A metal fabricator runs its own welding cells and pays for its own repairs. It needs an arc welding robot arm that carries a gas-shielded torch along seams on frames and brackets held in fixtures. People now weld these parts by hand, and the long seams vary. The arm has to reach round the fixture and into corners without its cables catching on the work. The welding current must stay out of the arm's bearings and gears.

The cells are hot, dusty and full of spatter. They run two shifts. When a drive fails, the fabricator's own fitters change it in the cell, with the arm still on its stand. If the control fails, the arm's large movements must still end without a broken casting.

The robot joins equipment that is already there: a control cabinet, a welding source, a wire drum on the floor and a stand with fixed anchors.

| Target or limit | Value |
|---|---|
| Robots a year | 2,000 |
| Load at the tool face, torch included | 12 kg, centred up to 100 mm ahead of the face and 80 mm off its axis |
| Reach, upright axis to wrist centre | 1441 mm |
| Turn about the upright axis | at least 300° |
| Speed, three main axes / wrist axes | at least 200 / 350°/s |
| Return to a taught point, from either side | within 0.2 mm |
| Mass with all welding equipment | at most 180 kg |
| Fixed base in plan, plugs excepted | within a 500 mm square centred on the upright axis |
| Protection (IEC 60529) | IP54 |
| Supply | 200 V three-phase, 1 kW mean |
| Welding | 350 A, 1.2 mm wire, torch cable in a 40 mm conduit |
| Stand | four M16 anchors on a 296 mm square |
| Drive repair | any motor changed with the arm on its stand |

## Design

## What the load asks of six axes

Reach sets the links: 75 mm from the upright axis to the shoulder, 640 mm to the elbow, 195 mm up to the forearm's line and 700 mm to the wrist centre. That gives 75 + 640 + √(195² + 700²) = 1441.7 mm.

The tool face is 75 mm past the wrist centre. The load's centre is then √(175² + 80²) = 192 mm from J5, and 12 × 9.81 × 0.192 = 23 N m. With the wrist's own parts I take 24 N m on J5, and about 28 N m (estimate) on J4, which also turns the motors and gears on the forearm's side. J6's gears react on J5 too: with the load off to one side, J5's drive holds 22 + 9.4 × 42 / 76 = 27 N m. The worst case for J2 is the whole arm stretched level. I estimate 565 N m with the torch and a full 12 kg besides, still to be tested.

## Keeping the torch cable off the work

| Choice | Taken | Alternative | Why it loses |
|---|---|---|---|
| Torch cable | through a 57 mm passage in J4 and J6 | outside, over the wrist | at 3.5 diameters a 40 mm conduit bends on 140 mm, and that loop meets the fixture |
| Wire feeder | behind the forearm, in line with the passage | on the floor | the wire would be pushed past the shoulder and elbow bends as well |
| Wrist motors | in the forearm | behind J4, with concentric tubes | every roll of J4 would also turn J5 and J6 |
| Lower arm | on one side | a fork | about 51 kg hangs 77 mm to one side of the reducer, only 39 N m of tilt, or about 60 with the load swung out to that side, which the reducer's own bearings take |
| J1 drive | ring gear and side pinion in the base | hollow reducer round the cables | the arm must be lifted off to change it, though it would have less play |

The feeder's weight falls on J2, which is the price of a short torch cable.

## Torque, axis by axis

Motor torque is taken through the gearing at 80% efficiency, for example 0.8 × 6 × 118 = 566 N m on J2. The amplifier limits the current to what the gears bear.

| Axis | Ratio | Holding need, N m | Motor, rated | Gears, rated / peak | °/s | Motor rpm |
|---|---|---|---|---|---|---|
| J1 | 85.9 | none, upright | 412 | 400 / 650 | 260 | 3,720 |
| J2 | 118 | 565 (estimate) | 566 | 567 / 1029 | 240 | 4,720 |
| J3 | 107 | about 200 (estimate) | 257 | 245 / 612 | 260 | 4,640 |
| J4 | 54.9 | about 28 (estimate) | 44 | 50 / 110 | 430 | 3,940 |
| J5 | 56.4 | 27 | 32 | 30 / 47 | 450 | 4,230 |
| J6 | 27.6 | 9.4 | 15 | 13 / 22 | 720 | 3,310 |

All motors are 5,000 rpm servos. J1 turns about 70 kg m² when stretched (estimate), so 650 N m gives 9 rad/s² and full speed in half a second.

J2 and J3 use bought cycloidal reducers with their own main bearings. The closest bolted joint round them is the J3 carrier: 612 / 0.032 = 19 kN of shear, against nine M8 screws at 16 kN and 0.15 friction, 21.6 kN.

## Gears that leave the middle open

J1, J4 and J6 turn on crossed roller bearings round open bores; J5's sits to one side of the torch cable. On J1 and J4 a face gear puts its pinion to the side, clear of the cables. On J1, 12 teeth drive 203, then a helical 13 drives 66. At the peak the ring's teeth carry 650 / 0.087 = 7.5 kN.

In the wrist the J5 and J6 face gears face each other on the J5 axis, with both pinions between them, 32 mm apart. Their motors are 48 mm square and cannot stand side by side on those lines, so they stand one behind the other. The rear motor's shaft passes the front one through an open notch in its bracket.

Shims, and on J4 a spacer faced to suit, set the face gears' play to 0.03 mm. The ring gears are press quenched, ground on their seats, then lapped with their pinions as pairs.

## Ending an overrun

On J1 to J3, pressed steel pins with polyurethane sleeves stand about 1° past the controlled range. They are left tough so that they bend. Bending a 16 mm pin of 750 MPa yield by 40° takes 750 × 16³ / 6 × 0.70 = 360 J. J1 has two, against 70 × 4.54² / 2 = 720 J with the motor's power cut. That leaves nothing for a motor that still drives after a control fault: at 5,000 rpm J1 carries 70 × 6.1² / 2 = 1,300 J, and the motor's push comes on top. A safe end after a control failure is therefore missed: J1 needs thicker pins, further out to clear its bearing's cap, and sockets sized for that, and J2's and J3's must be worked out for the same fault. The turret holds its pins in thin sockets, so it is ductile iron.

## Pieces, materials, processes

| Pieces | Material | Process | What it asks of the shape |
|---|---|---|---|
| Base | cast iron | sand casting, milling | one core; open windows for motor and panel |
| Turret | ductile iron | sand casting, milling | parting through the upright axis, drafted pads |
| Lower arm, elbow housing | A356 | sand casting round a core | openings that hold the core |
| Forearm | A356 | gravity die casting, sand core | draft toward both sides of the arm |
| Side cover | A380 | pressure die casting | even 3 mm shell |
| J1 gear case and cover, J4 pinion housing | A356 | gravity die casting | draft, flat joint faces |
| Wrist housing / wrist body | A356 | sand / investment casting | stock on milled faces |
| Gears, pinion shafts | 16MnCr5 | turning, hobbing or milling, case hardening, grinding | room for the hob to run out |
| Hubs, tool flange | C45 | turning; seal tracks hardened | plain round steps |
| Feeder case, saddle | 5052-H32 | laser and bend | 3 mm sheet, clinched nuts |
| Torch insulators | PTFE, phenolic laminate | turning | no screw bridges the insulation |

The links beyond J2 are aluminium because iron weighs 2.7 times as much and J2 has nothing to spare.

Motors, reducers, bearings, seals, wire drive, clamps, contact tip and seam sensor are bought. The motors have spring-applied brakes, which hold a parked arm without current.

## Cables that twist and swing

The harness and the 35 mm welding bundle rise through a 75 mm tube on the J1 axis. The bundle has 475 mm between its clamps, so 170° of turn is 358° a metre, just inside its rating of 360. The harness cables have about 420 mm, or 405° a metre, and J2's motor cable about 450 mm, or 378°: missed until each has 475 mm. Clamps on a shelf in the base keep the twist out of the terminals. Both then loop behind the turret and climb the arm. The wrist motors' leads pass J4 outside a fixed sleeve, with slack for half a turn each way.

## Building it and mending it

The base gets its tube, J1 output and side drive. The turret follows, then the lower arm with both reducers, the elbow housing, and a forearm and wrist finished on the bench. There the front bearing of J6's pinion goes into the wrist housing before J5's pinion, whose wheel would bar its way. Feeder and torch follow, then the outer cable brackets and clamps; each cable is laid before the lid or clamp over it closes.

The J1 gear case, motor and pinion shaft come out sideways as one unit. A key reaches the four case screws behind the large wheel through holes in it. The J2, J3 and J4 motors unscrew from outside once the arm is propped. Under the side cover, the J5 motor comes out first, then J6. J1 to J4 and the wrist each have a grease inlet and outlet.

## Against the brief

| Target | Verdict |
|---|---|
| 2,000 a year | processes chosen for it; not costed |
| 12 kg load | J3 to J6 have torque in hand; J5's spur stage has 10 and 74 teeth, because 12 and 72 on the same centres would miss by about 1 N m of continuous torque with the load off to one side; it gives 0.8 × 0.7 × 56.4 = 32 N m, of which the gears bear 30, and the 3 N m left over the load must also bend the conduit; the smaller pinion's life and the conduit's pull are to be tested; J2 has no continuous margin, and a hot cell lowers its motor's torque: to be worked out for that heat, then tested |
| Reach 1441 mm | met |
| Turn 300° | met, 340° |
| Speed 200 / 350°/s | met on motor speed, lowest 240 / 430 |
| Return 0.2 mm | missed on reversal. J1's face gear gives 0.03 / 87 × 1441 = 0.5 mm at full reach and the spur stage about 0.2 more. J5's face gear gives 0.03 / 42 × 486 = 0.35 mm at the wire's tip. Every weld program therefore takes the arm, whichever side it comes from, through an approach point clear of the work, and runs every axis in slowly from there, always the same way; whether that holds 0.2 mm is to be tested; if not, J1 and J4 to J6 need gears sprung free of play |
| 180 kg | met by estimate, 155 kg |
| 500 mm square | met; the J1 cover reaches 215 mm from the axis |
| IP54 | missed at the J1 cable tube, open above the bare battery board, which needs a seal; rest of the arm to be tested; missed at the feeder case, which is not sealed; its hood has no holes to let dust in, but its seams and its cable entries need seals, and the feed motor's heat then a test |
| 200 V, 1 kW | voltage met; mean power to be tested |
| 350 A, 1.2 mm wire, 40 mm conduit | 350 A missed until the welding bundle has a longer loop, see below; conduit fits, 57 mm passage and 41 mm in the torch mount, but ends 97 mm past J5 and so keeps its 140 mm bend only to 2 × atan(97 / 140) = 69° of J5: missed beyond; torch heating and insulation to be tested |
| M16 anchors | met, 18 mm holes |
| Motor change on the stand | met; the J1 motor's shrunk-on pinion, lapped to its wheel, must move to the new motor |
| Varying seams | a tactile sensor feels for them before the weld; accuracy to be tested |
| Cables clear of the work | missed: the sensor's lead hangs free 110 mm off the torch's axis and must be clipped to its bracket |
| Two shifts | not shown; bearing, reducer and cable lives to be worked out |

Other trade-offs:
- The welding bundle wants a 122 mm bend radius but gets 110 in the base, about 95 at full reach and 60 at J2's forward end. A 350 A cable that breaks there can start a fire, so every robot needs a longer loop that keeps 122 mm. Its length and swing have to be worked out, and the bend in the base tested under twist.
- With the torch and sensor fitted, J6 keeps to about 270° each way and J5 to 140°; past 69° J5 needs a conduit that may bend tighter, or the controller must stop it there.
- The torch mount has no breakaway. The controller must feel a collision in the motor currents; whether the buyer's cabinet can is still to be asked.
- Gear flank pressures, up to an estimated 1420 MPa on J1's face gear and 1600 on J5's motor pinion at the peak, carry no load factor yet and need an endurance test. The 1600 is over the 1500 MPa that case-hardened teeth endure: that pinion's life must be worked out first.
- The stops are sized by the pins' bending with the motors' power cut, and so miss the control fault; whether the castings round them stay whole in an overrun is to be tested.

The model that follows does not yet have the thicker stop pins, the longer welding loop, harness and J2 motor cable, the clips for the sensor's lead or the seals of feeder and cable tube. The pins, cables and clips must be in it before the robot is released. So must the seals, or you don't get IP54. The 0.2 mm hangs on how the taught points are approached.

design.py (build123d, millimetres) builds the pieces and their assembly, and ends with product, the parts list, where each made piece names the folder of its shop programs. Its other words: bodies: what moves as one, the first standing still; joins: how the copies of a body hold; joints: a tree, each at 0 in the pose drawn; after: joints that move first; holds_by: the pair that keeps a setting, or hand, or load; couples: gears, screws, belts and cables; cables: drawn only; order: each copy with the way it comes from, and how far; show: about six seconds of the product at work; stands: false if it is held, hung or bolted down; mounted: what a wall, door or bench holds; yearly: how many are made in a year; spec: the ratings, loads, sizes and flows of such a product; drives: what moves each axis; tools: tool points with their payload; tolerances: datums, sizes and fits that matter, by piece. Part 1 of 5:

FILE: design.py
"""Six-axis hollow-wrist arc welding robot, 12 kg, 1441 mm, with wire feeder and torch.

In each link's own frame x points forward, y to the robot's left and z up. Round pieces lie about z, at their stations along their joint's axis.
"""

import math
from bisect import bisect
from dataclasses import dataclass, replace
from functools import cache
from itertools import accumulate

from build123d import *


# ---------------------------------------------------------------- kinds of sizes
LEAD_IN = 0.5  # chamfer on every spigot, shaft end and bore
PRESS = 0.02  # a pressed shaft is so much over its hole
SEAT = 0.01  # k5 under a bearing's inner ring (twice that: m5), N7 round its outer ring
TIGHT = 0.03  # r6 on a stop pin, R6 round a drawn cup
SHIM, FLOAT = 0.5, 0.3  # the middle one of a set of shims from 0.2 to 0.8; room left where two shoulders must not both bear
GREASE_WAY = 6  # drilled from a plug to its gear room
NIP = 0.15  # a cap stands so far off its casting, so that its screws clamp the crossed roller bearing's outer ring
INNER_NIP = 0.2  # a hub is so much shorter than the inner ring, which is up to 0.12 under its width, so that the screws clamp that too
SLIP, WIDE_SLIP = 0.04, 0.12  # a spigot is so much under its hole, and under a large milled one
# thread: pitch, tap drill, clearance hole, ISO 4762 head, hexagon key, counterbore
METRIC = {3: (0.5, 2.5, 3.4, 5.5, 2.5, 6.5), 4: (0.7, 3.3, 4.5, 7, 3, 8), 5: (0.8, 4.2, 5.5, 8.5, 4, 9.5), 6: (1, 5, 6.6, 10, 5, 11), 8: (1.25, 6.8, 9, 13, 6, 15), 10: (1.5, 8.5, 11, 16, 8, 18)}
KEYS = {9: (3, 1.8, 1.4), 10: (3, 1.8, 1.4), 14: (5, 3, 2.3), 15: (5, 3, 2.3), 22: (6, 3.5, 2.8), 25: (8, 4, 3.3)}  # DIN 6885, by shaft: width, depth in the shaft, depth in the hub
CLINCH = {4: (5.4, 7.9), 5: (6.4, 8.7)}  # self-clinching nuts: shank, body
SIDE = Location(Plane.XZ)  # z to the robot's right, y up
AHEAD = Location(Plane.YZ)  # z forward, y up
FLIP = Rot(180, 0, 0)


def polar(radius, angle, about=(0, 0)):
    return about[0] + radius * math.cos(math.radians(angle)), about[1] + radius * math.sin(math.radians(angle))


def circle_of(d, count, first=0.0, about=(0, 0)):
    return [polar(d / 2, first + 360 * k / count, about) for k in range(count)]


def grid(xs, ys):
    return [(x, y) for x in xs for y in ys]


def steps(start, *lengths):
    """Points (d, z) of a stepped contour: from start, each diameter up to its station."""
    stations = [start, *(z for _, z in lengths)]
    return [point for (d, z), before in zip(lengths, stations) for point in ((d, before), (d, z))]


@dataclass
class Round:
    """A turned shape: its outer and inner contour as points (d, z), z rising."""
    outside: list
    inside: list = None
    edge: float = LEAD_IN

    def outline(self):
        """The half section (r, z), its outer corners chamfered."""
        inside = self.inside or [(0, self.outside[0][1]), (0, self.outside[-1][1])]
        ring, out = [Vector(d / 2, z) for d, z in self.outside + inside[::-1]], []
        for a, b, c in zip(ring[-1:] + ring, ring, ring[1:] + ring[:1]):
            u, v = (b - a).normalized(), (c - b).normalized()
            size = min(self.edge, 0.3 * (b - a).length, 0.3 * (c - b).length)
            out += [b - u * size, b + v * size] if b.X > 0 and u.cross(v).Z > 0.99 and size > 0.1 else [b]
        return [(round(p.X, 3), round(p.Y, 3)) for p in out]


@dataclass
class Bore:
    """A stepped bore about z of its place: from the mouth, each diameter to its station."""
    at: Location
    mouth: float
    sizes: list
    above: float = 4  # how far stock may stand over the mouth

    @property
    def way(self):
        return math.copysign(1, self.sizes[-1][1] - self.mouth)


@dataclass
class Flat:
    """A milled face at station level of its place, cleared up to top: a circle of diameter size, or a box (x0, y0, x1, y1)."""
    at: Location
    size: object
    level: float
    top: float
    corner: float = 11


@dataclass
class Screws:
    """A set of screws along z of its place: the heads bear at station head, and the tapped piece begins at station face."""
    at: Location
    points: list
    d: int
    length: float
    head: float
    face: float
    kind: str = "ISO4762"
    through: float = 0  # thickness of the tapped piece, if the thread goes right through
    sunk: float = 0  # of a grease plug: the depth of its spot face
    way: float = 0  # and of the way that is drilled on from it

    @property
    def grip(self):
        return abs(self.face - self.head)

    @property
    def thread(self):
        return self.through or math.ceil(self.length - self.grip + 1.5 * METRIC[self.d][0])

    @property
    def drilled(self):
        return self.through or self.thread + math.ceil(2 * METRIC[self.d][0])

    def places(self, station=None):
        turn = FLIP if self.face > self.head else Rot()
        return [self.at * Pos(x, y, self.head if station is None else station) * turn for x, y in self.points]


@dataclass
class Dowels:
    """Parallel pins across the face at station face, half on each side of it."""
    at: Location
    points: list
    d: int
    length: float
    face: float
    over: float = 0  # interference of a pin that nothing but its fit keeps in

    @property
    def depth(self):
        return self.length / 2 + 0.5

    @property
    def shape(self):
        return Round(steps(0, (self.d + self.over, self.length)), edge=1.5)

    def places(self):
        return [self.at * Pos(x, y, self.face - self.length / 2) for x, y in self.points]


@dataclass
class Spur:
    """Involute teeth from station start to end, one of them starting on +x; addendum and profile shift are in modules, and a negative helix is left-handed."""
    module: float
    teeth: int
    start: float
    end: float
    addendum: float = 1
    shift: float = 0
    helix: float = 0
    pressure = 25

    @property
    def pitch(self):
        return self.module * self.teeth / math.cos(math.radians(self.helix))

    @property
    def base(self):
        return self.pitch / math.hypot(1, math.tan(math.radians(self.pressure)) / math.cos(math.radians(self.helix)))

    @property
    def tip(self):
        return self.pitch + 2 * (self.shift + self.addendum) * self.module

    @property
    def root(self):
        return self.pitch + 2 * (self.shift - 1.25) * self.module

    @property
    def backlash(self):
        return 0.015 + 0.0002 * self.pitch

    def wound(self, station):
        """How far the teeth have wound round at that station, in degrees."""
        return math.degrees(2 * (station - self.start) * math.tan(math.radians(self.helix)) / self.pitch)

    def half(self, d):
        """Half a tooth's thickness on that diameter, in radians."""
        pressure, involute = math.radians(self.pressure), lambda a: math.tan(a) - a
        on_pitch = (math.pi / 2 + 2 * self.shift * math.tan(pressure)) / self.teeth - self.backlash / self.pitch
        return on_pitch + involute(math.acos(self.base / self.pitch)) - involute(math.acos(min(self.base / d, 1)))


@dataclass
class Flare:
    """The neck between a pinion and the shoulder at that station. It swells from the root diameter on an arc that stays under the hob, and has a fillet at each end."""
    pinion: Spur
    shoulder: float
    radius: float = 30
    fillet: float = 1

    @property
    def way(self):
        return math.copysign(1, self.shoulder - self.pinion.end)

    @property
    def centres(self):
        """(r, z) of the centres of the first fillet, the arc and the second fillet."""
        r, z = self.pinion.root / 2 - 0.05, (self.pinion.end if self.way > 0 else self.pinion.start) + self.way * self.fillet
        end = self.shoulder - self.way * self.fillet
        return Vector(r + self.fillet, z), Vector(r + self.radius, z), Vector(r + self.radius - math.sqrt((self.radius - self.fillet) ** 2 - (end - z) ** 2), end)


@dataclass
class Crown:
    """A face gear between two diameters, its flanks generated by its pinion. That one's axis lies at station axle and runs along heading, offset beside the centre; the teeth point along way."""
    pinion: Spur
    teeth: int
    inner: float
    outer: float
    axle: float
    way: int
    heading: float
    offset: float
    PLAY, CROWNING = 0.03, 0.008  # between the flanks; relief at the teeth's ends

    @property
    def top(self):
        return self.axle - self.way * (self.pinion.root / 2 + 0.25 * self.pinion.module)

    @property
    def ratio(self):
        """Turns of the pinion about its outward axis to one of the gear."""
        return self.way * self.teeth / self.pinion.teeth

    @property
    def skew(self):
        """The gaps' angle to the pinion's axis: a helix turns them toward the radius, as in a hypoid set."""
        return math.copysign(self.pinion.helix, self.offset)

    @property
    def middle(self):
        """How far out along the pinion's axis the middle of the rim lies."""
        return math.sqrt(((self.inner + self.outer) / 4) ** 2 - self.offset ** 2)

    def flank(self, x, z, side):
        """y of one flank of the gap on +x: as far as a tooth of the pinion, lengthened as a shaper's is, gets to that side while it rolls through."""
        pinion, depth, skew = self.pinion, abs(z - self.axle), math.radians(self.skew)

        def reached(across):
            rolled, turned_by = math.atan2(across, depth) - side * pinion.half(2 * math.hypot(across, depth)), skew
            for _ in range(12):
                along = (x - (self.offset + across) * math.sin(turned_by)) / math.cos(turned_by) - self.middle
                turned_by = skew + (rolled - 2 * along * math.tan(skew) / pinion.pitch) / abs(self.ratio)
            return (self.offset + across - x * math.sin(turned_by)) / math.cos(turned_by)

        chord = math.sqrt((pinion.tip / 2 + 0.4 * pinion.module) ** 2 - depth ** 2)
        y = side * max(side * reached(chord * k / 200) for k in range(-200, 201))
        from_middle = (4 * math.hypot(x, y) - self.inner - self.outer) / (self.outer - self.inner)
        return y + side * (self.PLAY / 2 + self.CROWNING * from_middle ** 2)


@dataclass
class Key:
    """A parallel key on +x of a shaft."""
    shaft: int
    middle: float
    length: float

    @property
    def place(self):
        return Pos(self.shaft / 2 - KEYS[self.shaft][1], 0, self.middle) * Rot(0, 90, 0)


@dataclass(frozen=True)
class Servo:
    """An AC servo motor with brake and encoder: its flange face lies on z = 0 and its shaft points to +z."""
    square: int
    pilot: int
    circle: int
    screw: int
    flange: int
    shaft: int
    shaft_length: int
    body: int
    cap: int
    cap_length: int
    rated: float
    peak: float
    grams: int


@dataclass(frozen=True)
class Reducer:
    """A cycloidal reducer with its own main bearings and seal; stations run to the robot's right."""
    flange: int
    body: int
    carrier: int
    case_circle: int
    case_screw: int
    carrier_circle: int
    carrier_face: float
    flange_face: float
    end: float
    ratio: int
    rated: int
    peak: int
    grams: int


# ---------------------------------------------------------------- axes and pose
SHOULDER_X, SHOULDER_Z = 75, 450
ARM_LENGTH, ELBOW_RISE, FOREARM_LENGTH, FLANGE_X = 640, 195, 700, 75
SWING, LEAN, DIP, ROLL, BEND, TWIST = -10, -22, 32, 0, 64, 0  # J1; J2 from upright; the forearm under the horizon; J4; J5; J6
J1_RANGE, J2_RANGE, J3_RANGE, OVERRUN = (-170, 170), (-90, 145), (-222, 90), 1  # the stops lie about so far past the ranges

TURRET = Location()
BASE = TURRET * Rot(0, 0, -SWING)
ARM = TURRET * Pos(SHOULDER_X, 0, SHOULDER_Z) * Rot(0, LEAN, 0)
ELBOW = ARM * Pos(0, 0, ARM_LENGTH) * Rot(0, DIP - LEAN, 0)
DRUM = ELBOW * Pos(0, 0, ELBOW_RISE)
FOREARM = DRUM * Rot(ROLL, 0, 0)
WRIST = FOREARM * Pos(FOREARM_LENGTH, 0, 0) * Rot(0, BEND, 0)
FLANGE = WRIST * Rot(TWIST, 0, 0)

J2, J2_OUT = TURRET * Pos(SHOULDER_X, 0, SHOULDER_Z) * SIDE, ARM * SIDE
J3, J3_OUT = ARM * Pos(0, 0, ARM_LENGTH) * SIDE, ELBOW * SIDE
J4, J4_OUT = DRUM * AHEAD, FOREARM * AHEAD
J5, J5_OUT = FOREARM * Pos(FOREARM_LENGTH, 0, 0) * SIDE, WRIST * SIDE
J6, J6_OUT = WRIST * AHEAD, FLANGE * AHEAD


def meshed(angle, wheel, pinion, toward):
    """The angle of a pinion that lies toward that direction from a wheel standing at angle."""
    return toward + 180 + (180 + (toward - angle) * wheel.teeth) / pinion.teeth


def centres(a, b):
    return (a.pitch + b.pitch) / 2


# ---------------------------------------------------------------- bought drives and bearings
LARGE = Servo(130, 110, 145, 8, 12, 22, 32, 145, 84, 42, 6, 18, 8000)  # J1, J2
MEDIUM = Servo(90, 80, 100, 6, 9, 14, 28, 135, 76, 38, 3, 8.8, 4000)  # J3
SMALL = Servo(60, 50, 70, 5, 6, 9, 20, 74, 50, 24, 1, 3, 1200)  # J4
SLIM = Servo(48, 38, 56, 4, 6, 9, 20, 80, 40, 18, 0.7, 2.1, 850)  # J5, J6
MOTOR_PILOT = 3
J2_REDUCER = Reducer(159, 134, 116, 147, 6, 90, 44, 68, 109, 118, 567, 1029, 6300)
J3_REDUCER = Reducer(133, 112, 94, 123, 5, 64, 46, 70, 108, 107, 245, 612, 3800)
# bore, outside, width. All bearings are open, and grease passes through them from room to room; the slim lip seals of J4 to J6 are made to order
BALLS = {"688": (8, 16, 5), "6800": (10, 19, 5), "6802": (15, 24, 5), "6805": (25, 37, 7), "6001": (12, 28, 8), "6902": (15, 28, 7), "6203": (17, 40, 12)}
HEAVY_BALLS, ANGULAR = {"6300": (10, 35, 11)}, {"708 A": (8, 22, 7), "7902 A5": (15, 28, 7)}
TAPERS = {"32909": (45, 68, 15), "32005": (25, 47, 15)}
NEEDLE_BEARING, NEEDLE_D, NEEDLES = (7, 11, 9), 1.5, 13  # HK0709
CROSSED = {"J1": (170, 196, 13), "J4": (100, 116, 8), "J5": (70, 86, 8), "J6": (80, 96, 8)}
SEALS = {"J1 seal": (160, 185, 10), "J1 tube seal": (80, 100, 10), "J4 seal": (105, 115, 6), "J4 rear seal": (100, 120, 12), "J5 seal": (75, 82, 4), "J6 seal": (85, 93, 4), "J6 rear seal": (62, 70, 4), "J6 pinion seal": (15, 21, 3), "J5 drive seal": (10, 14, 3)}
SEAL_AT = {"J1 seal": 287, "J1 tube seal": 294, "J4 seal": 301, "J4 rear seal": 195, "J6 seal": 72}  # stations of the closed sides of those that run on induction-hardened tracks
# The stop pins are of tough steel, not hardened. In an overrun with the motors' power cut they bend and hold, and are then replaced; they do not yet hold a motor that still drives. About 720 J bend the two of J1 by 40 degrees,
# 600 J that of J2 by 34 and 170 J that of J3 by 30. The turret holds two of them in thin-walled sockets, and so is of ductile iron, GJS-500-7
SMALL_BUFFER, LARGE_BUFFER = (16.1, 24, 28), (20.1, 28, 32)  # sleeves on the stop pins

# ---------------------------------------------------------------- base and J1
FOOT, FOOT_HEIGHT, ANCHOR_SPAN, ANCHOR_HOLE = 343, 20, 296, 18  # four M16 anchors
ANCHORS = grid(*[(-ANCHOR_SPAN / 2, ANCHOR_SPAN / 2)] * 2)
BASE_WALL, STOCK = 9, 2.5
# height, rear, front, right, left, corner
BASE_LEVELS = [(10, -141, 164, -131, 160, 48), (192, -137, 154, -127, 148, 45), (245, -80, 138, -125, 80, 30)]
BASE_FLOOR = (196, 210)  # under the ring gear
NECK, NECK_TOP = 224, 260
STOP_SHELF = (48, 170, 257)  # centre, diameter, top
PANEL_X, PANEL_SIZE, PANEL_Z, PANEL_T = -145, (170, 162), 105, 5
J1_OFFSET, J1_PINION_Z, J1_POCKET = 44, 205, 51
CASE_FACE, COVER_FACE, J1_MOTOR_FACE = 135, 150, 85  # stations to the right
COVER_D, COVER_RIM, COVER_TOP, COVER_TOP_D, COVER_ROOM = 234, 172, 208, 100, 210

# The face gears' flanks bear 1120 MPa on J1, 1050 on J5 and 1040 on J6 at the rated torques, and 1420, 1320 and 1350 at the peaks; those of J5's motor pinion bear 1270 and 1600.
# Rings and large wheels are press quenched; their bores and mounting faces are then ground, chucked on the teeth, which run true to 0.015.
# Every pair of gears is lapped together after that, and stays a pair
J1_PINION, J1_WHEEL, J1_INPUT = Spur(2.5, 13, 59.5, 86.5, 0.8, 0.5, -30), Spur(1, 203, 153, 165, 1, -0.5), Spur(1, 12, 152, 167, 0.8, 0.5)
J1_CROWN = Crown(J1_PINION, 66, 160, 188, J1_PINION_Z, -1, -90, J1_OFFSET)
J1_DROP = centres(J1_WHEEL, J1_INPUT)
J1_AXLE = BASE * Pos(J1_OFFSET, 0, J1_PINION_Z) * SIDE
J1_ANGLE = 90 - J1_PINION.wound(J1_CROWN.middle) + J1_CROWN.ratio * SWING
J1_SHAFT = J1_AXLE * Rot(0, 0, J1_ANGLE)
J1_LINE = J1_AXLE * Pos(0, -J1_DROP)
J1_MOTOR = J1_LINE * Pos(0, 0, J1_MOTOR_FACE)
J1_ROTOR = J1_LINE * Rot(0, 0, meshed(J1_ANGLE, J1_WHEEL, J1_INPUT, -90))
J1_BEARING_Z, J1_NEAR, J1_FAR = 245, 110, 176  # where the bearings begin
J1_HUB_FACE, J1_WEB, J1_CLAMP_Z = J1_BEARING_Z + INNER_NIP, 229, 237
TURRET_Z, HUB_TOP = 292, 295

J1_HUB = Round(steps(239, (104 - SEAT, J1_HUB_FACE), (170 + SEAT, 258), (180, 266), (160, HUB_TOP)), steps(239, (86, 284), (100, HUB_TOP)))
J1_RING = Round(steps(J1_CROWN.top, (J1_CROWN.outer, 236), (146, J1_HUB_FACE - SHIM)), steps(J1_CROWN.top, (J1_CROWN.inner, J1_WEB), (104, J1_HUB_FACE - SHIM)))
J1_CLAMP = Round(steps(J1_CLAMP_Z, (180, J1_BEARING_Z)), steps(J1_CLAMP_Z, (148, J1_BEARING_Z)))  # clamps the bearing's inner ring
J1_SHIM, J1_PRELOAD_SHIM = (105, 146), (37, 47, SHIM)  # one sets the ring gear's backlash, the other the taper bearings' preload
J1_CAP = Round(steps(258, (196 - SLIP, NECK_TOP + NIP), (NECK, 272), (198, 290)), steps(258, (185, 287), (163, 290)))
J1_TUBE = Round(steps(190, (103, BASE_FLOOR[0]), (82 - SLIP, 201), (78.8, 203.8), (82 - SLIP, 209), (80, 300)), steps(190, (75.1, 300)))
J1_LINER = Round(steps(187, (75, 303)), steps(187, (71.4, 303)), 0)  # keeps the cables off the tube's edges
J1_PINION_SHAFT = Round(steps(J1_PINION.start, (J1_PINION.tip, J1_NEAR + 1), (45 + 2 * SEAT, 125), (52, 132), (42, 153), (25 + 2 * SEAT, 191)), edge=0.3)
J1_WHEEL_BLANK = Round(steps(J1_WHEEL.start, (J1_WHEEL.tip, J1_WHEEL.end), (46, 174), (35, J1_FAR)), steps(J1_WHEEL.start, (25, J1_FAR)))
# The motor's pinion is shrunk on to its shaft, and its far end runs in a bearing that floats in the cover
J1_INPUT_BLANK = Round(steps(J1_MOTOR_FACE + 6, (36, 130), (J1_INPUT.tip, J1_INPUT.end), (10 + SEAT, 178)), steps(J1_MOTOR_FACE + 6, (LARGE.shaft - PRESS, 121), (0, 178)))
J1_FLARE, J1_INPUT_FLARE = Flare(J1_PINION, J1_NEAR + 1, 70), Flare(J1_INPUT, 130)
J1_WHEEL_HOLE_D, J1_WHEEL_HOLES = 32, circle_of(118, 6)  # a key reaches the case screws through them, and case, motor and pinion shaft come off as one
J1_WHEEL_KEY, LARGE_KEY, MEDIUM_KEY, SMALL_KEY = Key(25, 164.5, 20), Key(LARGE.shaft, 19, 20), Key(MEDIUM.shaft, 17, 16), Key(SMALL.shaft, 14.5, 8)
J1_SET_AT = J1_MOTOR_FACE + 21

J1_CAP_SCREWS = Screws(BASE, circle_of(210, 12, 15), 5, 16, 266, NECK_TOP)
J1_RING_SCREWS = Screws(TURRET, circle_of(126, 10), 8, 25, 235, J1_HUB_FACE)
J1_CLAMP_SCREWS = Screws(TURRET, circle_of(161, 18), 4, 12, 241.5, J1_HUB_FACE)
J1_TUBE_SCREWS = Screws(BASE, circle_of(94, 4), 5, 12, 190, BASE_FLOOR[0])  # in blind holes: grease stands above them
J1_CASE_SCREWS = Screws(J1_AXLE, [(-48, 18), (48, 18), (-62, -24), (62, -24), (-82, -140), (-82, -166)], 8, 20, 141, CASE_FACE)
J1_COVER_SCREWS = Screws(J1_AXLE, circle_of(222, 8, 22.5), 5, 30, COVER_RIM, COVER_FACE)
J1_MOTOR_SCREWS = Screws(J1_MOTOR, circle_of(LARGE.circle, 4, 45), 8, 25, -LARGE.flange, 0)
J1_COVER_DOWELS = Dowels(J1_AXLE, circle_of(222, 2), 5, 16, COVER_FACE)
# The cover takes one dowel in a reamed hole and the other in a slot that points at it, so that their distance may scatter
COVER_DOWEL_HOLE = replace(J1_COVER_DOWELS, points=J1_COVER_DOWELS.points[:1])
COVER_SLOT = (Pos(*J1_COVER_DOWELS.points[1], COVER_FACE + J1_COVER_DOWELS.depth) * FLIP, 6, J1_COVER_DOWELS.d, J1_COVER_DOWELS.depth)  # floor, length, width, depth
J1_CASE_DOWELS = Dowels(J1_AXLE, circle_of(128, 2), 8, 24, CASE_FACE)  # line the cover's bearing up with the base's
J1_PLUGS = Screws(J1_AXLE, [(0, 38)], 8, 8, COVER_TOP, COVER_TOP, "plug", through=9)
J1_INLET = Screws(J1_AXLE, [(0, -J1_DROP)], 8, 8, COVER_TOP + 2, COVER_TOP + 2, "plug", through=7, sunk=2)
J1_OUTLET = Screws(BASE * Pos(-110, 0, 232) * Rot(0, -90, 0), [(0, 0)], 8, 8, 0, 0, "plug", through=13, sunk=6)
J1_STOP, J1_DOG = Dowels(BASE, [(125, 0)], 16, 60, NECK_TOP, TIGHT), Dowels(TURRET, [(-121, 0)], 16, 60, TURRET_Z, TIGHT)  # one stands on the shelf, the other hangs from the turret
PANEL = BASE * Pos(PANEL_X, 0, PANEL_Z) * Rot(0, 0, 180) * AHEAD  # z points to the rear
PANEL_SCREWS = Screws(PANEL, grid((-76, 76), (-72, 0, 72)), 5, 12, PANEL_T, 0)

BASE_CUTS = {
    "under": [Flat(BASE, (-190, -190, 190, 190), 0, -4), Flat(BASE, 105, BASE_FLOOR[0], BASE_FLOOR[0] - 3)],
    "top": [Flat(BASE, 290, NECK_TOP, NECK_TOP + 4), Bore(BASE, NECK_TOP, [(196 + SLIP / 2, J1_BEARING_Z), (190, 236)]), Bore(BASE, BASE_FLOOR[1], [(82, 192)])],
    "right": [Flat(J1_AXLE, (-115, -183, 115, 60), CASE_FACE, CASE_FACE + 10), Bore(J1_AXLE, CASE_FACE, [(68 - 2 * SEAT, J1_NEAR), (61, 104)])],
    "rear": [Flat(PANEL, (-105, -83, 105, 100), 0, 8)]}
J1_CASE_CUTS = {
    "outer": [Flat(J1_AXLE, (-135, -200, 135, 135), COVER_FACE, COVER_FACE + 4), Bore(J1_AXLE, COVER_FACE, [(46, 130)]), Bore(J1_LINE, COVER_FACE, [(26, 132)])],
    "inner": [Flat(J1_MOTOR, (-80, -80, 80, 80), 0, -4), Bore(J1_MOTOR, 0, [(LARGE.pilot, 6)])]}
PEDESTAL = 132  # carries the J1 motor, inside the base
J1_COVER_CUTS = {
    "inner": [Flat(J1_AXLE, (-135, -160, 135, 135), COVER_FACE, COVER_FACE - 4), Bore(J1_AXLE, 178, [(47 - 2 * SEAT, 191 + SHIM), (40, 194)]), Bore(J1_LINE, COVER_FACE, [(37, J1_INPUT.end), (35 + SEAT, 179)])],
    "outer": [Flat(J1_AXLE * Pos(*J1_PLUGS.points[0]), 16, COVER_TOP, COVER_TOP + 3)]}

# ---------------------------------------------------------------- turret and J2
TURRET_D, TURRET_FLOOR, TURRET_RIM, TURRET_TOP, J2_RING_D = 206, 312, 326, 542, 180
J2_RING_FACE, J2_MOTOR_FACE = 75, 22
# height, rear, front, right, left, fullness, parting
TURRET_ROWS = [(300, -99, 99, -99, 99, 2, 0), (325, -98, 104, -92, 99, 2.1, 0), (350, -82, 130, -70, 98, 2.3, 0), (385, -46, 164, -64, 94, (2.8, 3.5), 0), (430, -24, 180, -62, 86, (3, 3.5), 0), (480, -16, 170, -62, 70, (3, 3.5), 0), (515, 8, 146, -60, 50, (3, 3.5), 0), (536, 44, 110, -56, 30, 3, 0)]
SCOOP_ROWS = [(TURRET_FLOOR, -84, 84, -80, 84, 2, 0), (330, -84, 92, -76, 88, 2.1, 0), (352, -72, 118, -70, 88, 2.3, 0), (387, -37, 153, -70, 84, 3, 0), (430, -14, 169, -70, 76, 3, 0), (480, -6, 159, -70, 60, 3, 0), (530, 4, 148, -70, 40, 3, 0)]
SCOOP_EDGE = [(-20, 560), (-20, 500), (0, 462), (40, 424), (56, 372), (84, TURRET_RIM), (130, TURRET_RIM), (130, 560)]  # (y, z): the turret is cut away to the left of it
CABLE_GATE = (-101, -34, 2, 100)  # the cables leave the turret to the rear
LUG, LUG_Z = (-140, -5, -80, 60), (326, 340)  # carries the rear cable clamp
STOP_PAD = (48, -82, 104, -40, 368)
J2_MOTOR = J2 * Pos(0, 0, J2_MOTOR_FACE)
TURRET_SCREWS = Screws(TURRET, [polar(65, a) for a in (12, 42, 72, 102, 132, 162, 187)], 10, 35, TURRET_FLOOR - 1, HUB_TOP)
TURRET_SIDE_SCREWS = Screws(TURRET, [polar(65, a) for a in (225, 243)], 10, 45, 321, HUB_TOP)
TURRET_DOWELS = Dowels(TURRET, [polar(65, 306)], 8, 20, HUB_TOP)
J2_CARRIER_SCREWS = Screws(J2, circle_of(J2_REDUCER.carrier_circle, 12, 15), 8, 25, 34, J2_REDUCER.carrier_face)
J2_MOTOR_SCREWS = Screws(J2_MOTOR, circle_of(LARGE.circle, 4, 45), 8, 25, -LARGE.flange, 0)
EYE_BOLTS = Screws(TURRET, [(100, -37)], 10, 17, TURRET_TOP, TURRET_TOP, "eye")
J2_PLUGS = Screws(TURRET * Pos(SHOULDER_X - 2, -39, TURRET_TOP), [(0, 0)], 8, 8, 0, 0, "plug", way=73)
STOP_SCREWS = Screws(TURRET * SIDE, [(62, 350), (92, 350)], 8, 8, 80, 80, "plug")
POST_SCREWS = [Screws(TURRET, [(-116, y)], 6, 16, LUG_Z[1] + 3, LUG_Z[1], through=wall) for y, wall in ((22, 0), (48, LUG_Z[1] - LUG_Z[0] + 2))]
J2_STOP_AT, J3_STOP_AT = (98, -56), (83, 38)  # radius and angle of the stop pins in turret and elbow housing
J2_STOP = Dowels(J2, [polar(*J2_STOP_AT)], 20, 70, J2_RING_FACE, TIGHT)
TURRET_CUTS = {
    "under": [Flat(TURRET, 280, TURRET_Z, TURRET_Z - 6), Bore(TURRET, TURRET_Z, [(160 + WIDE_SLIP, HUB_TOP), (84, TURRET_FLOOR + 1)])],
    "right": [Flat(J2, 186, J2_RING_FACE, J2_RING_FACE + 8), Bore(J2, J2_RING_FACE, [(163, 60), (138, 48), (J2_REDUCER.carrier, J2_REDUCER.carrier_face), (44, 32)])],
    "left": [Flat(J2_MOTOR, (-68, -68, 68, 68), 0, -4), Bore(J2_MOTOR, 0, [(LARGE.pilot, 12)])],
    "top": [Flat(TURRET, (30, -80, 135, 0), TURRET_TOP, TURRET_TOP + 5), Flat(TURRET, (-160, -20, -102, 75), LUG_Z[1], LUG_Z[1] + 5)],
    "pad": [Flat(TURRET * SIDE, (35, 334, 120, 380), 80, 84)],
    "stop": [Flat(J2 * Pos(*J2_STOP.points[0]), 70, J2_RING_FACE, J2_RING_FACE + 8)]}

# ---------------------------------------------------------------- lower arm
ARM_FACE, ARM_PARTING, ARM_WALL, ARM_INNER = 85, -132, 7, -116
# along the arm, rear, front, outer side, inner side
ARM_OUTLINE = [(-86, -12, 12, -139, -126), (-80, -34, 34, -148, -120), (-64, -59, 59, -159, -117), (-38, -79, 79, -170, ARM_INNER), (0, -88, 87, -182, ARM_INNER), (60, -94, 70, -194, ARM_INNER), (150, -110, 37, -197, ARM_INNER), (270, -123, 13, -195, ARM_INNER), (390, -122, 12, -192, ARM_INNER),
               (480, -108, 25, -189, ARM_INNER), (560, -86, 48, -184, ARM_INNER), (640, -72, 72, -172, ARM_INNER), (672, -65, 65, -163, ARM_INNER), (695, -48, 48, -154, -118), (707, -28, 28, -147, -121), (712, -10, 10, -139, -126)]
ARM_ROWS = [(*row, (8, 4), ARM_PARTING) for row in ARM_OUTLINE]
ARM_ROOM = [(x, a + ARM_WALL + 1, b - ARM_WALL - 1, outer + ARM_WALL, inner - ARM_WALL, (6, 4), ARM_PARTING - 2) for x, a, b, outer, inner in ARM_OUTLINE[3:-3]]
ARM_BOSSES = ((0, 163), (ARM_LENGTH, 136))
CORE_HOLES, CORE_HOLE_D = [(-38, 146), (-55, 307), (-43, 468)], 48
ARM_CREASE = [(-16, -22), (46, -26), (40, 40), (-30, 40)]  # a flat on the cheek over J2
TOP_HOLE, TOP_HOLE_D = (4, 658), 42
TOP_DISH, TOP_DISH_AT = [(0, -2.5), (23, -2.5), (48, 5), (0, 5)], SIDE * Pos(*TOP_HOLE, 167.5) * Rot(-16, 0, 0)  # round that hole, square to the cheek
J2_CASE_SCREWS = Screws(J2_OUT, circle_of(J2_REDUCER.case_circle, 16), 6, 30, J2_REDUCER.flange_face, ARM_FACE)
J3_CASE_SCREWS = Screws(J3, circle_of(J3_REDUCER.case_circle, 16), 5, 25, J3_REDUCER.flange_face, ARM_FACE)
# Pads on the arm's back for the stand-off clamps: z points away from the arm, y along it
PAD_PLACES = ((-125, 238, -5), (-86, 581, 14))
CLAMP_PADS = [ARM * Pos(x, ARM_PARTING, z) * Rot(0, slant, 0) * Rot(0, 0, 180) * AHEAD for x, z, slant in PAD_PLACES]
# Grease leaves each reducer at its far end, through the back of the arm's boss, where the case ends and leaves the hole open
J2_OUTLET, J3_OUTLET = (Screws(at * Rot(0, 0, -PAD_PLACES[1][2]) * Pos(-8 - unit.body / 2, 0, unit.end + 1.5) * Rot(0, -90, 0), [(0, 0)], 8, 8, 0.5, 0.5, "plug", through=9, sunk=13) for at, unit in ((J2_OUT, J2_REDUCER), (J3, J3_REDUCER)))
# Stop lugs: the axis, the pin's radius, its buffer, and the two places of the pin between which the lug lies
J2_ENDS = J2_STOP_AT[1] + J2_RANGE[0] - OVERRUN, J2_STOP_AT[1] + J2_RANGE[1] + OVERRUN
STOP_LUGS = [(J2_OUT, J2_STOP_AT[0], LARGE_BUFFER, J2_ENDS[0] - 44, J2_ENDS[0]), (J2_OUT, J2_STOP_AT[0], LARGE_BUFFER, J2_ENDS[1], J2_ENDS[1] + 44),
             (J3, J3_STOP_AT[0], SMALL_BUFFER, J3_STOP_AT[1] - J3_RANGE[0] + OVERRUN, J3_STOP_AT[1] - J3_RANGE[1] - OVERRUN)]
STAND_SCREWS = [Screws(pad, grid((0,), (-6, -26)), 6, 12, 3, 0, through=16) for pad in CLAMP_PADS]
ARM_CUTS = {
    "inner": [cut for at, unit in ((J2_OUT, J2_REDUCER), (J3, J3_REDUCER)) for cut in (Flat(at, unit.flange + 16, ARM_FACE, ARM_FACE - 4), Bore(at, ARM_FACE, [(unit.body, unit.end + 6)]))]
    + [cut for x, z in CORE_HOLES for cut in (Flat(J2_OUT * Pos(x, z), 56, 117, 114), Bore(J2_OUT * Pos(x, z), 117, [(CORE_HOLE_D, 127)], 1))],
    "pads": [Flat(pad, (-30, -52, 30, 40), 0, 5) for pad in CLAMP_PADS]}
# A bead on the plug's skirt snaps behind the arm's wall
CORE_PLUG = Round([(54, 115), (54, 117), (CORE_HOLE_D, 117), (CORE_HOLE_D - 0.2, 124), (CORE_HOLE_D + 1.2, 124), (CORE_HOLE_D + 1.2, 124.6), (CORE_HOLE_D - 1.5, 128)], [(0, 115), (0, 117), (CORE_HOLE_D - 4.5, 117), (CORE_HOLE_D - 4, 128)], 0)

# ---------------------------------------------------------------- elbow housing, J3 and J4
J3_RING_D, J3_RING_FACE, J3_MOTOR_FACE, PLATFORM = 150, 73, 0, 72
DRUM_D, DRUM_REAR, DRUM_CONE, DRUM_FRONT, DRUM_NOSE, DRUM_ROOM = 196, 170, 252, 285, 146, 159
DRUM_RELIEF = [(-130, -75), (130, 35), (130, 130), (-130, 130)]  # (y, z): away from the J4 pinion the drum's wall is thinner
DRUM_RIB = (236, 274, 14)  # on top of the drum: from, to, half its width
# along the forearm, belly, top, left, right, fullness, parting
NECK_ROWS = [(-20, -68, 66, -34, 56, 5, 0), (20, -76, 75, -54, 60, 5, 0), (70, -70, 75, -57, 62, 4.5, 0), (150, -32, 78, -54, 64, 4, 0), (195, -2, 140, -56, 64, 3.2, 0), (240, 36, 170, -52, 58, 2.8, 0), (268, 74, 170, -42, 44, 2.5, 0), (282, 112, 165, -24, 24, 2.2, 0)]
NECK_ROOM = [(84, -54, 54, -47, 53, 4, 0), (120, -39, 54, -46, 55, 4, 0), (150, -22, 56, -44, 55, 3.5, 0), (190, 8, 102, -28, 53, 3, 0), (236, 44, 106, -28, 44, 3, 0), (260, 76, 108, -22, 26, 2.5, 0)]
NECK_WINDOW = (118, 16, 60, 66)  # x, z, width, height
J3_MOTOR = J3_OUT * Pos(0, 0, J3_MOTOR_FACE)
J3_CARRIER_SCREWS = Screws(J3_OUT, circle_of(J3_REDUCER.carrier_circle, 9), 8, 30, 30, J3_REDUCER.carrier_face)
J3_MOTOR_SCREWS = Screws(J3_MOTOR, circle_of(MEDIUM.circle, 4, 45), 6, 20, -MEDIUM.flange, 0)
J3_PLUGS = Screws(ELBOW * Pos(-71, -38, 0) * Rot(0, -90, 0), [(0, 0)], 8, 8, 0, 0, "plug", sunk=7, way=57)  # sunk in the back of the ring
J3_STOP = Dowels(J3_OUT, [polar(*J3_STOP_AT)], 16, 60, J3_RING_FACE, TIGHT)

J4_PINION_X, J4_OFFSET, J4_SLANT, J4_MOTOR_WAY = 220, 22, 28, 110
CONE_FACE, CONE_D, CONE_TOP, CONE_TOP_D, J4_MOTOR_FACE = 112, 124, 164, 58, 122
CONE_RIBS = (90, 150, 210, 270)
J4_PINION, J4_WHEEL, J4_INPUT = Spur(1.25, 10, 61, 73, 0.7, 0.5), Spur(1, 96, 102, 110, 1, -0.5), Spur(1, 18, 102, 110.5, 0.8, 0.5)
J4_CROWN = Crown(J4_PINION, 103, 131, 150, J4_PINION_X, -1, -J4_SLANT, -J4_OFFSET)
J4_AXLE = DRUM * Pos(J4_PINION_X, 0, 0) * Rot(-90 - J4_SLANT, 0, 0) * Pos(0, J4_OFFSET)
J4_ANGLE = J4_CROWN.ratio * ROLL
J4_SHAFT = J4_AXLE * Rot(0, 0, J4_ANGLE)
J4_MOTOR_AT = polar(centres(J4_WHEEL, J4_INPUT), J4_MOTOR_WAY)
J4_MOTOR = J4_AXLE * Pos(*J4_MOTOR_AT, J4_MOTOR_FACE) * Rot(0, 0, J4_MOTOR_WAY - 90) * FLIP
J4_ROTOR = J4_AXLE * Pos(*J4_MOTOR_AT) * Rot(0, 0, meshed(J4_ANGLE, J4_WHEEL, J4_INPUT, J4_MOTOR_WAY))
J4_BEARING_X, J4_NEAR, J4_FAR = 275, 86, 146
J4_ROOM_D, J4_ROOM_FLOOR = 100, J4_WHEEL.start - 1.5  # round the spur wheel; a wall of 5 stays toward the lid's seat
ROOT_X, ROOT_BORE, PASSAGE, SLEEVE_D = 303, 78, 57, 60

J4_HUB = Round(steps(235 + FLOAT, (100 - SLIP, J4_BEARING_X - 1), (100 + SEAT, 283), (105, ROOT_X + 2)), steps(235 + FLOAT, (ROOT_BORE, ROOT_X + 2)))
J4_SPACER = Round(steps(238, (106, J4_BEARING_X)), steps(238, (100.2, J4_BEARING_X)), 0.3)  # clamps the bearing, and is faced to suit: its length sets the backlash
J4_RING = Round(steps(J4_CROWN.top, (J4_CROWN.outer, 238)), steps(J4_CROWN.top, (J4_CROWN.inner, 228.5), (100 + SLIP / 2, 230.5), (ROOT_BORE, 235), (100, 238)))
J4_TRACK = Round(steps(194, (100, 230.5)), steps(194, (ROOT_BORE, 230.5)))  # centred in the ring gear; the rear seal runs on it
J4_CAP = Round(steps(283, (116 - SLIP, DRUM_FRONT + NIP), (142, 298)) + [(134, 302)], steps(283, (111, 295), (115, 302)))
J4_LID = Round(steps(155, (90, 164), (188, DRUM_REAR), (164 - WIDE_SLIP, 173), (160.8, 175.8), (164 - WIDE_SLIP, 178), (128, 207)), steps(155, (SLEEVE_D + 0.1, DRUM_REAR), (114, 195), (120, 207)))
J4_SLEEVE = Round(steps(153, (SLEEVE_D, 406)), steps(153, (PASSAGE, 406)), 0)
SLEEVE_SCREWS = Screws(DRUM, [(159.5, 0)], 4, 16, 45, 45, through=15.5)  # its tip stands in a hole of the sleeve
SLEEVE_BUSH = (SLEEVE_D + 0.15, 62, 10)
# The wrist motors' leads go through J4 with their plugs while the sleeve is out, and then lie in two notches of the lid's bore, which the sleeve closes
LEAD_D, LEAD_RADIUS, LEAD_SPREAD, LEAD_ANGLES, LEAD_NOTCH = 5, 34.5, 8.5, (242, 298), (20, -9.5, 39, 9.5)
LID_CUTS = {"notches": [Flat(J4 * Rot(0, 0, angle), LEAD_NOTCH, DRUM_REAR + 0.5, 154, 4.5) for angle in LEAD_ANGLES]}
J4_PINION_SHAFT = Round(steps(J4_PINION.start, (J4_PINION.tip, J4_NEAR), (17 + SEAT, J4_NEAR + 12), (22, J4_WHEEL.start), (15 + PRESS, 118), (14, J4_FAR), (12 + SEAT, 154)))
J4_WHEEL_BLANK = Round(steps(J4_WHEEL.start, (J4_WHEEL.tip, J4_WHEEL.end), (26, 118)), steps(J4_WHEEL.start, (15, 118)))
J4_INPUT_BLANK = Round(steps(J4_INPUT.start, (J4_INPUT.tip, J4_INPUT.end), (15.4, 118)), steps(J4_INPUT.start, (SMALL.shaft, 118)), 0.3)
J4_WHEEL_HOLE_D, J4_WHEEL_HOLES = 22, circle_of(58, 6)  # they lighten the web
J4_FLARE, J4_WHEEL_KEY, J4_SET_AT = Flare(J4_PINION, J4_NEAR), Key(15, 110, 14), 114.5

J4_CAP_SCREWS = Screws(J4, circle_of(127, 12, 15), 4, 20, 297, DRUM_FRONT)
J4_LID_SCREWS = Screws(J4, circle_of(177, 8, 22.5), 5, 14, 164, DRUM_REAR)
ROOT_SCREWS = Screws(J4_OUT, circle_of(89, 8, 22.5), 5, 120, 194, ROOT_X + 2)
LIGHTENING_D, LIGHTENING = 7, circle_of(89, 8, -7.5) + circle_of(89, 8, 7.5)  # holes between the root screws
CONE_SCREWS = Screws(J4_AXLE, [polar(56.5, J4_MOTOR_WAY + a) for a in (62, 121, 180, 239, 298)], 4, 16, 119, CONE_FACE)
CONE_DOWELS = Dowels(J4_AXLE, [polar(56.5, J4_MOTOR_WAY + a) for a in (90, 270)], 4, 10, CONE_FACE)
J4_MOTOR_SCREWS = Screws(J4_MOTOR, circle_of(SMALL.circle, 4, 45), 5, 14, -SMALL.flange, 0, through=J4_MOTOR_FACE - CONE_FACE)
J4_INLET = Screws(J4_AXLE * Pos(*polar(33, J4_MOTOR_WAY + 180), 149), [(0, 0)], 8, 8, 0, 0, "plug", sunk=16, way=22)  # over the spur wheel
J4_OUTLET = Screws(J4 * FLIP, [polar(72, -112)], 8, 8, -164, -164, "plug", through=14)  # high on the lid
SADDLE_SCREWS = Screws(ELBOW, grid((66, 104), (-30, 20)), 6, 12, PLATFORM + 3, PLATFORM)
ELBOW_PAD = ELBOW * Pos(146, -68, 18) * SIDE * Rot(0, 0, -72)  # carries the harness clamp
SPARE_THREAD = Screws(ELBOW * Pos(92, -66, 32) * SIDE, [(0, 0)], 6, 12, 3, 0, through=20)  # on a pad, for the user's equipment
JUNCTION = ELBOW * Pos(198, -68, 84) * SIDE * Rot(0, 0, -10)  # the harness ends in a box here
JUNCTION_SCREWS = Screws(JUNCTION, grid((-24, 24), (0,)), 4, 12, 4, 0)
JUNCTION_PITCH, JUNCTION_SPIGOT = 7, (33, 8)  # the leads are potted in it and leave through a spigot: half their spacing; diameter, length

ELBOW_CUTS = {
    "right": [Flat(J3_OUT, 160, J3_RING_FACE, J3_RING_FACE + 4), Bore(J3_OUT, J3_RING_FACE, [(137, 63), (116, 50), (J3_REDUCER.carrier, J3_REDUCER.carrier_face), (35, 26)]), Flat(ELBOW_PAD, (-42, -26, 42, 26), 0, 4), Flat(JUNCTION, (-40, -30, 40, 30), 0, 4), Bore(JUNCTION, 0, [(34, -46)])],
    "stop": [Flat(J3_OUT * Pos(*J3_STOP.points[0]), 40, J3_RING_FACE, J3_RING_FACE + 4)],
    "left": [Flat(J3_MOTOR, (-90, -47.5, 47.5, 47.5), 0, -6), Bore(J3_MOTOR, 0, [(MEDIUM.pilot, 30)])],
    "front": [Flat(J4, 200, DRUM_FRONT, DRUM_FRONT + 5), Bore(J4, DRUM_FRONT, [(116 + SLIP / 2, J4_BEARING_X), (111, 260)])],
    "rear": [Flat(J4, 192, DRUM_REAR, DRUM_REAR - 20), Bore(J4, DRUM_REAR, [(164, 180)])],
    "cone": [Flat(J4_AXLE, (-75, -75, 75, 102), CONE_FACE, CONE_FACE + 20), Bore(J4_AXLE, CONE_FACE, [(J4_ROOM_D, J4_ROOM_FLOOR), (40 - SEAT, J4_NEAR), (34, 66)]), Bore(J4_AXLE * Pos(*J4_MOTOR_AT), CONE_FACE, [(24, J4_ROOM_FLOOR)])],
    "top": [Flat(ELBOW, (-60, -85, 130, 70), PLATFORM, PLATFORM + 7)]}
CONE_CUTS = {
    "inner": [Flat(J4_AXLE, (-80, -80, 80, 112), CONE_FACE, CONE_FACE - 4), Bore(J4_AXLE, CONE_FACE, [(28 - SEAT, 154 + FLOAT), (22, 155.5)])],
    "outer": [Flat(J4_AXLE, 70, CONE_TOP, CONE_TOP + 4), Flat(J4_MOTOR, (-42, -45, 42, 31.5), 0, -44), Bore(J4_MOTOR, 0, [(SMALL.pilot, 3.5), (22, 11)])]}

# ---------------------------------------------------------------- forearm
FOREARM_END, BAY_X, BAY_Y, TROUGH_D, BULKHEAD = 574, (320, 556), -33, 58, (394, 408)
FOREARM_HALF = (57, 52)  # half its height at the root and at the wrist
FOREARM_SIDE, FOREARM_CORNER, SHELL = -108, 40, 3
END_SIDE, END_CORNER = -112, 34  # the end wall stands proud of the cover, and leaves a sealing land of 6 round the wrist's gear room
SCOOP_LINE = [(410, 66), (420, 38), (446, 12), (500, -3), (590, -10)]  # (x, y): the open side
WRIST_X = FOREARM_LENGTH
J5_PINION, J6_PINION = Spur(1.25, 8, WRIST_X - 44.5, WRIST_X - 33, 0.8, 0.5, -30), Spur(1, 12, WRIST_X - 36.5, WRIST_X - 28.5, 0.7, 0.25)
J5_WHEEL, J6_WHEEL, J5_INPUT, J6_INPUT = Spur(0.5, 74, 0, 7, 1, -0.5), Spur(0.5, 72, 0, 7, 1, -0.5), Spur(0.5, 10, 583, 591, 0.8, 0.5), Spur(0.5, 24, 574.5, 582.5, 0.8, 0.5)
WRIST_OFFSET, MOTOR_Y = 16, -63
J5_MOTOR_X, J6_MOTOR_X, J5_SEAL_X, J6_SEAL_X, BRACKET_T = 430, 540, 565, 560, 10
J5_NEAR, J6_NEAR, J5_FAR, WRIST_FAR = 634, 639, 567, 569  # where the bearings of the pinion shafts begin
J5_PRELOAD_SHIM = (17, 21.8, SHIM)  # preloads the angular bearings that take the J5 pinion's thrust
J5_Y, J6_Y = MOTOR_Y - centres(J5_WHEEL, J5_INPUT), MOTOR_Y - centres(J6_WHEEL, J6_INPUT)
J5_AXLE, J6_AXLE = J4_OUT * Pos(J5_Y, WRIST_OFFSET), J4_OUT * Pos(J6_Y, -WRIST_OFFSET)
J5_LINE, J6_LINE = J4_OUT * Pos(MOTOR_Y, WRIST_OFFSET), J4_OUT * Pos(MOTOR_Y, -WRIST_OFFSET)
J5_MOTOR, J6_MOTOR = J5_LINE * Pos(0, 0, J5_MOTOR_X), J6_LINE * Pos(0, 0, J6_MOTOR_X)
BRACKETS = [J4_OUT * Pos(0, 0, J5_MOTOR_X), J4_OUT * Pos(0, 0, J6_MOTOR_X + BRACKET_T) * FLIP]
BRACKET_OUTLINE = [(BAY_Y, 48), (-45, 48), (-45, 40), (-86, 40), (-89, 38), (FOREARM_SIDE + SHELL, 9), (FOREARM_SIDE + SHELL, -9), (-96, -27), (-45, -27), (-45, -48), (BAY_Y, -48)]
BRACKET_FEET = [at * Pos(0, 0, BRACKET_T / 2) * Rot(0, -90, 0) for at in BRACKETS]  # stations to the right
BRACKET_CUTS = {"pilot": [Bore(J5_MOTOR, 0, [(SLIM.pilot, BRACKET_T + 0.5)])], "foot": [Flat(BRACKET_FEET[0], (-20, -60, 20, 60), -BAY_Y, -BAY_Y - 3)]}
FOOT_STOCK, SHAFT_WAY = 1.5, 14  # the J5 drive shaft passes the J6 motor in an open notch, so that this motor goes in from the side after it
BRACKET_SCREWS = [Screws(at, grid((0,), (-44, 44)), 4, 20, 45, -BAY_Y) for at in BRACKET_FEET]
BRACKET_DOWELS, TROUGH_WALL = [Dowels(at, grid((0,), (-24, 24)), 5, 16, -BAY_Y, PRESS) for at in BRACKET_FEET], 19  # driven from the trough
SIDE_COVER_SCREWS = [Screws(at, [(0, 0)], 5, 12, -FOREARM_SIDE, -FOREARM_SIDE - SHELL, "ISO7380") for at in BRACKET_FEET]
WRIST_MOTOR_SCREWS = [Screws(at, circle_of(SLIM.circle, 4, 45), 4, 14, -SLIM.flange, 0, through=BRACKET_T) for at in (J5_MOTOR, J6_MOTOR)]
WRIST_SCREWS = Screws(J4_OUT, [*grid((-42, -106), (0,)), *grid((-43,), (-36, 36)), *grid((-66, -90), (-41, 41))], 5, 30, BAY_X[1], FOREARM_END)
WRIST_DOWELS = Dowels(J4_OUT, grid((-42,), (-24, 24)), 5, 16, FOREARM_END)
FOREARM_THREAD = Screws(FOREARM * SIDE * FLIP, [(338, 0)], 8, 8, 60, 60, through=13)  # on a boss, for the user's equipment
SIDE_COVER_CUTS = {"slots": [Flat(FOREARM * SIDE, (552, z - 14, 566, z + 14), 88, 109, 4.2) for z in (-26, 26)],
                   "heads": [Flat(FOREARM * SIDE, (550, z - 6, 566, z + 6), level, top, 4.2) for z, level, top in ((-41, 70, 102), (0, 102, 109), (41, 70, 102))],
                   "scallops": [Flat(BRACKET_FEET[0] * Rot(0, 0, angle), (-14, 52.3, 14, 74), 48, 82, 10) for angle in (0, 180)]}
FOREARM_CUTS = {
    "left": [Flat(FOREARM_THREAD.at, (295, -30, 365, 30), 60, 64)],
    "side": [Flat(FOREARM * SIDE, (BAY_X[0], -75, BAY_X[1], 75), -BAY_Y, 2 - END_SIDE)],
    "root": [Flat(J4_OUT, 190, ROOT_X, ROOT_X - 5), Bore(J4_OUT, ROOT_X, [(105 + WIDE_SLIP, ROOT_X + 2), (ROOT_BORE, BAY_X[0] + 4)]), Bore(J4_OUT, BULKHEAD[0], [(SLEEVE_BUSH[1], BULKHEAD[1] - 1)], 1)],
    "end": [Flat(J4_OUT, (-125, -75, 15, 75), FOREARM_END, FOREARM_END + 5), Bore(J5_AXLE, FOREARM_END, [(22 - SEAT, J5_FAR - SHIM), (17, 565)]), Bore(J6_AXLE, FOREARM_END, [(16 - SEAT, WRIST_FAR - FLOAT), (13, 567)]),
            Bore(J5_LINE, FOREARM_END, [(16 - SEAT, WRIST_FAR), (14, J5_SEAL_X), (12, 552)]), Bore(J6_LINE, FOREARM_END, [(21, J6_SEAL_X), (18, 552)])]}

# ---------------------------------------------------------------- wrist
WRIST_D, J5_FACE, J5_COVER_FACE, WRIST_PARTING = 112, 63, 103, 72
# along the forearm, bottom, top, inner side, outer side, fullness, parting
WRIST_ROWS = [(FOREARM_END - 14, -51, 51, 32, -END_SIDE, (2.8, 4.5), WRIST_PARTING), (594, -50, 50, 33, 111.5, (2.8, 4.5), WRIST_PARTING), (612, -48, 48, 48, 108.5, (2.8, 4), WRIST_PARTING), (634, -46, 46, 62, 106, (3.5, 5), WRIST_PARTING), (664, -48, 48, 64, 105, 5, WRIST_PARTING), (WRIST_X, -54, 54, 64, 104, 5, WRIST_PARTING)]
WRIST_CHEEK = [(-72, -24), (-28, -44), (-28, 44), (-72, 24)]  # a raised flat carries the round cover's face on toward the forearm
WRIST_GROOVES, WRIST_GROOVE = ((597, 38), (605, 45), (613, 52)), 4  # across the inner side: place, floor; width
J6_GEAR, SIDE_PINION = Spur(1, 76, 38.2, 45), Spur(1, 16, 19, 45.2, 0.75)
SIDE_Y = centres(J6_GEAR, SIDE_PINION)
J5_CROWN = Crown(J5_PINION, 61, 76, 92, -J5_Y, 1, 180, -WRIST_OFFSET)
J6_CROWN = Crown(J6_PINION, 61, 69, 77, -J6_Y, -1, 180, WRIST_OFFSET)
CORNER_CROWN = Crown(SIDE_PINION, 42, 40.5, 47, SIDE_Y, -1, 0, 0)
SIDE_AXLE = J6 * Pos(-SIDE_Y, 0)
SIDE_ANGLE = meshed(TWIST, J6_GEAR, SIDE_PINION, 180)
CROSS_ANGLE = (SIDE_ANGLE - 180) / CORNER_CROWN.ratio
J5_ANGLE, J6_ANGLE = J5_CROWN.ratio * BEND - J5_PINION.wound(WRIST_X - J5_CROWN.middle), 180 - J6_CROWN.ratio * (CROSS_ANGLE - BEND)
SIDE_SHAFT, CROSS_SHAFT = SIDE_AXLE * Rot(0, 0, SIDE_ANGLE), J5_OUT * Rot(0, 0, CROSS_ANGLE)
J5_SHAFT, J6_SHAFT = J5_AXLE * Rot(0, 0, J5_ANGLE), J6_AXLE * Rot(0, 0, J6_ANGLE)
J5_ROTOR = J5_LINE * Rot(0, 0, meshed(J5_ANGLE, J5_WHEEL, J5_INPUT, 0) + 144)  # its set screw faces the open side
J6_ROTOR = J6_LINE * Rot(0, 0, meshed(J6_ANGLE, J6_WHEEL, J6_INPUT, 0))
WHEEL_X, WHEEL_LENGTH = 575, 15.5
SHAFT_STEM = [(8 + SEAT / 2, FOREARM_END), (10 + PRESS, WHEEL_X + WHEEL_LENGTH)]
J5_PINION_SHAFT = Round(steps(J5_FAR, *SHAFT_STEM, (18, J5_NEAR), (15 + SEAT, J5_NEAR + 7), (J5_PINION.tip, J5_PINION.end)), edge=0.3)
J6_PINION_SHAFT = Round(steps(WRIST_FAR, *SHAFT_STEM, (18, J6_NEAR), (15 + SEAT, J6_NEAR + 7), (J6_PINION.tip, J6_PINION.end)), edge=0.3)
J5_WHEEL_BLANK, J6_WHEEL_BLANK = (Round(steps(0, (gear.tip, gear.end), (18, WHEEL_LENGTH)), steps(0, (10, WHEEL_LENGTH)), 0.3) for gear in (J5_WHEEL, J6_WHEEL))
J5_INPUT_BLANK = Round(steps(439, (15, 458), (10.3, 560), (10, WRIST_FAR), (8 + SEAT / 2, 575), (J5_INPUT.tip, J5_INPUT.end)), steps(439, (SLIM.shaft, 454), (0, J5_INPUT.end)), 0.3)
J6_INPUT_BLANK = Round(steps(548, (15, 566), (J6_INPUT.tip, J6_INPUT.end)), steps(548, (SLIM.shaft, 564), (0, J6_INPUT.end)), 0.3)
J5_FLARE, J6_FLARE, J5_INPUT_FLARE, J6_INPUT_FLARE = Flare(J5_PINION, J5_NEAR + 7, 55), Flare(J6_PINION, J6_NEAR + 7, 90), Flare(J5_INPUT, 575, 20), Flare(J6_INPUT, 566, 40)
WRIST_KEY, CROSS_KEY, J5_SET_AT, J6_SET_AT = Key(10, WHEEL_X + WHEEL_LENGTH / 2, 10), Key(14, 92.5, 14), 445, 553
J5_KEYED_TO, J6_KEYED_TO = (x + SLIM.shaft_length - 1 for x in (J5_MOTOR_X, J6_MOTOR_X))  # the bores go on, for the chips
J5_CAP = Round(steps(58, (108, J5_FACE - NIP), (90 - SLIP, 64.5)), steps(58, (79, 58.8), (82, J5_FACE), (86.4, 64.5)), 0.3)
J5_WEB, J5_BOSS, J5_SEAT, CROSS_OUTER, CROSS_END = 76, 32, 71, 99, 100.5
J5_SHIM, CORNER_SHIM, J6_SHIM = (53, 76), (15, 17.5, 0.3), (14.1, 17.5, 1)  # they set the backlash of the three face gears, in this order
CROSS_SPACER = Round(steps(68, (17.5, 79)), steps(68, (15.1, 79)), 0.3)  # between the inner rings of the cross shaft's bearings
J5_RING = Round(steps(J5_FACE, (52 - SEAT, J5_SEAT + SHIM), (78, 73.5), (J5_CROWN.outer, J5_CROWN.top), (J5_BOSS, 84)), steps(J5_FACE, (24 - SEAT, 68), (21, 79), (24 - SEAT, 84)), 0.3)
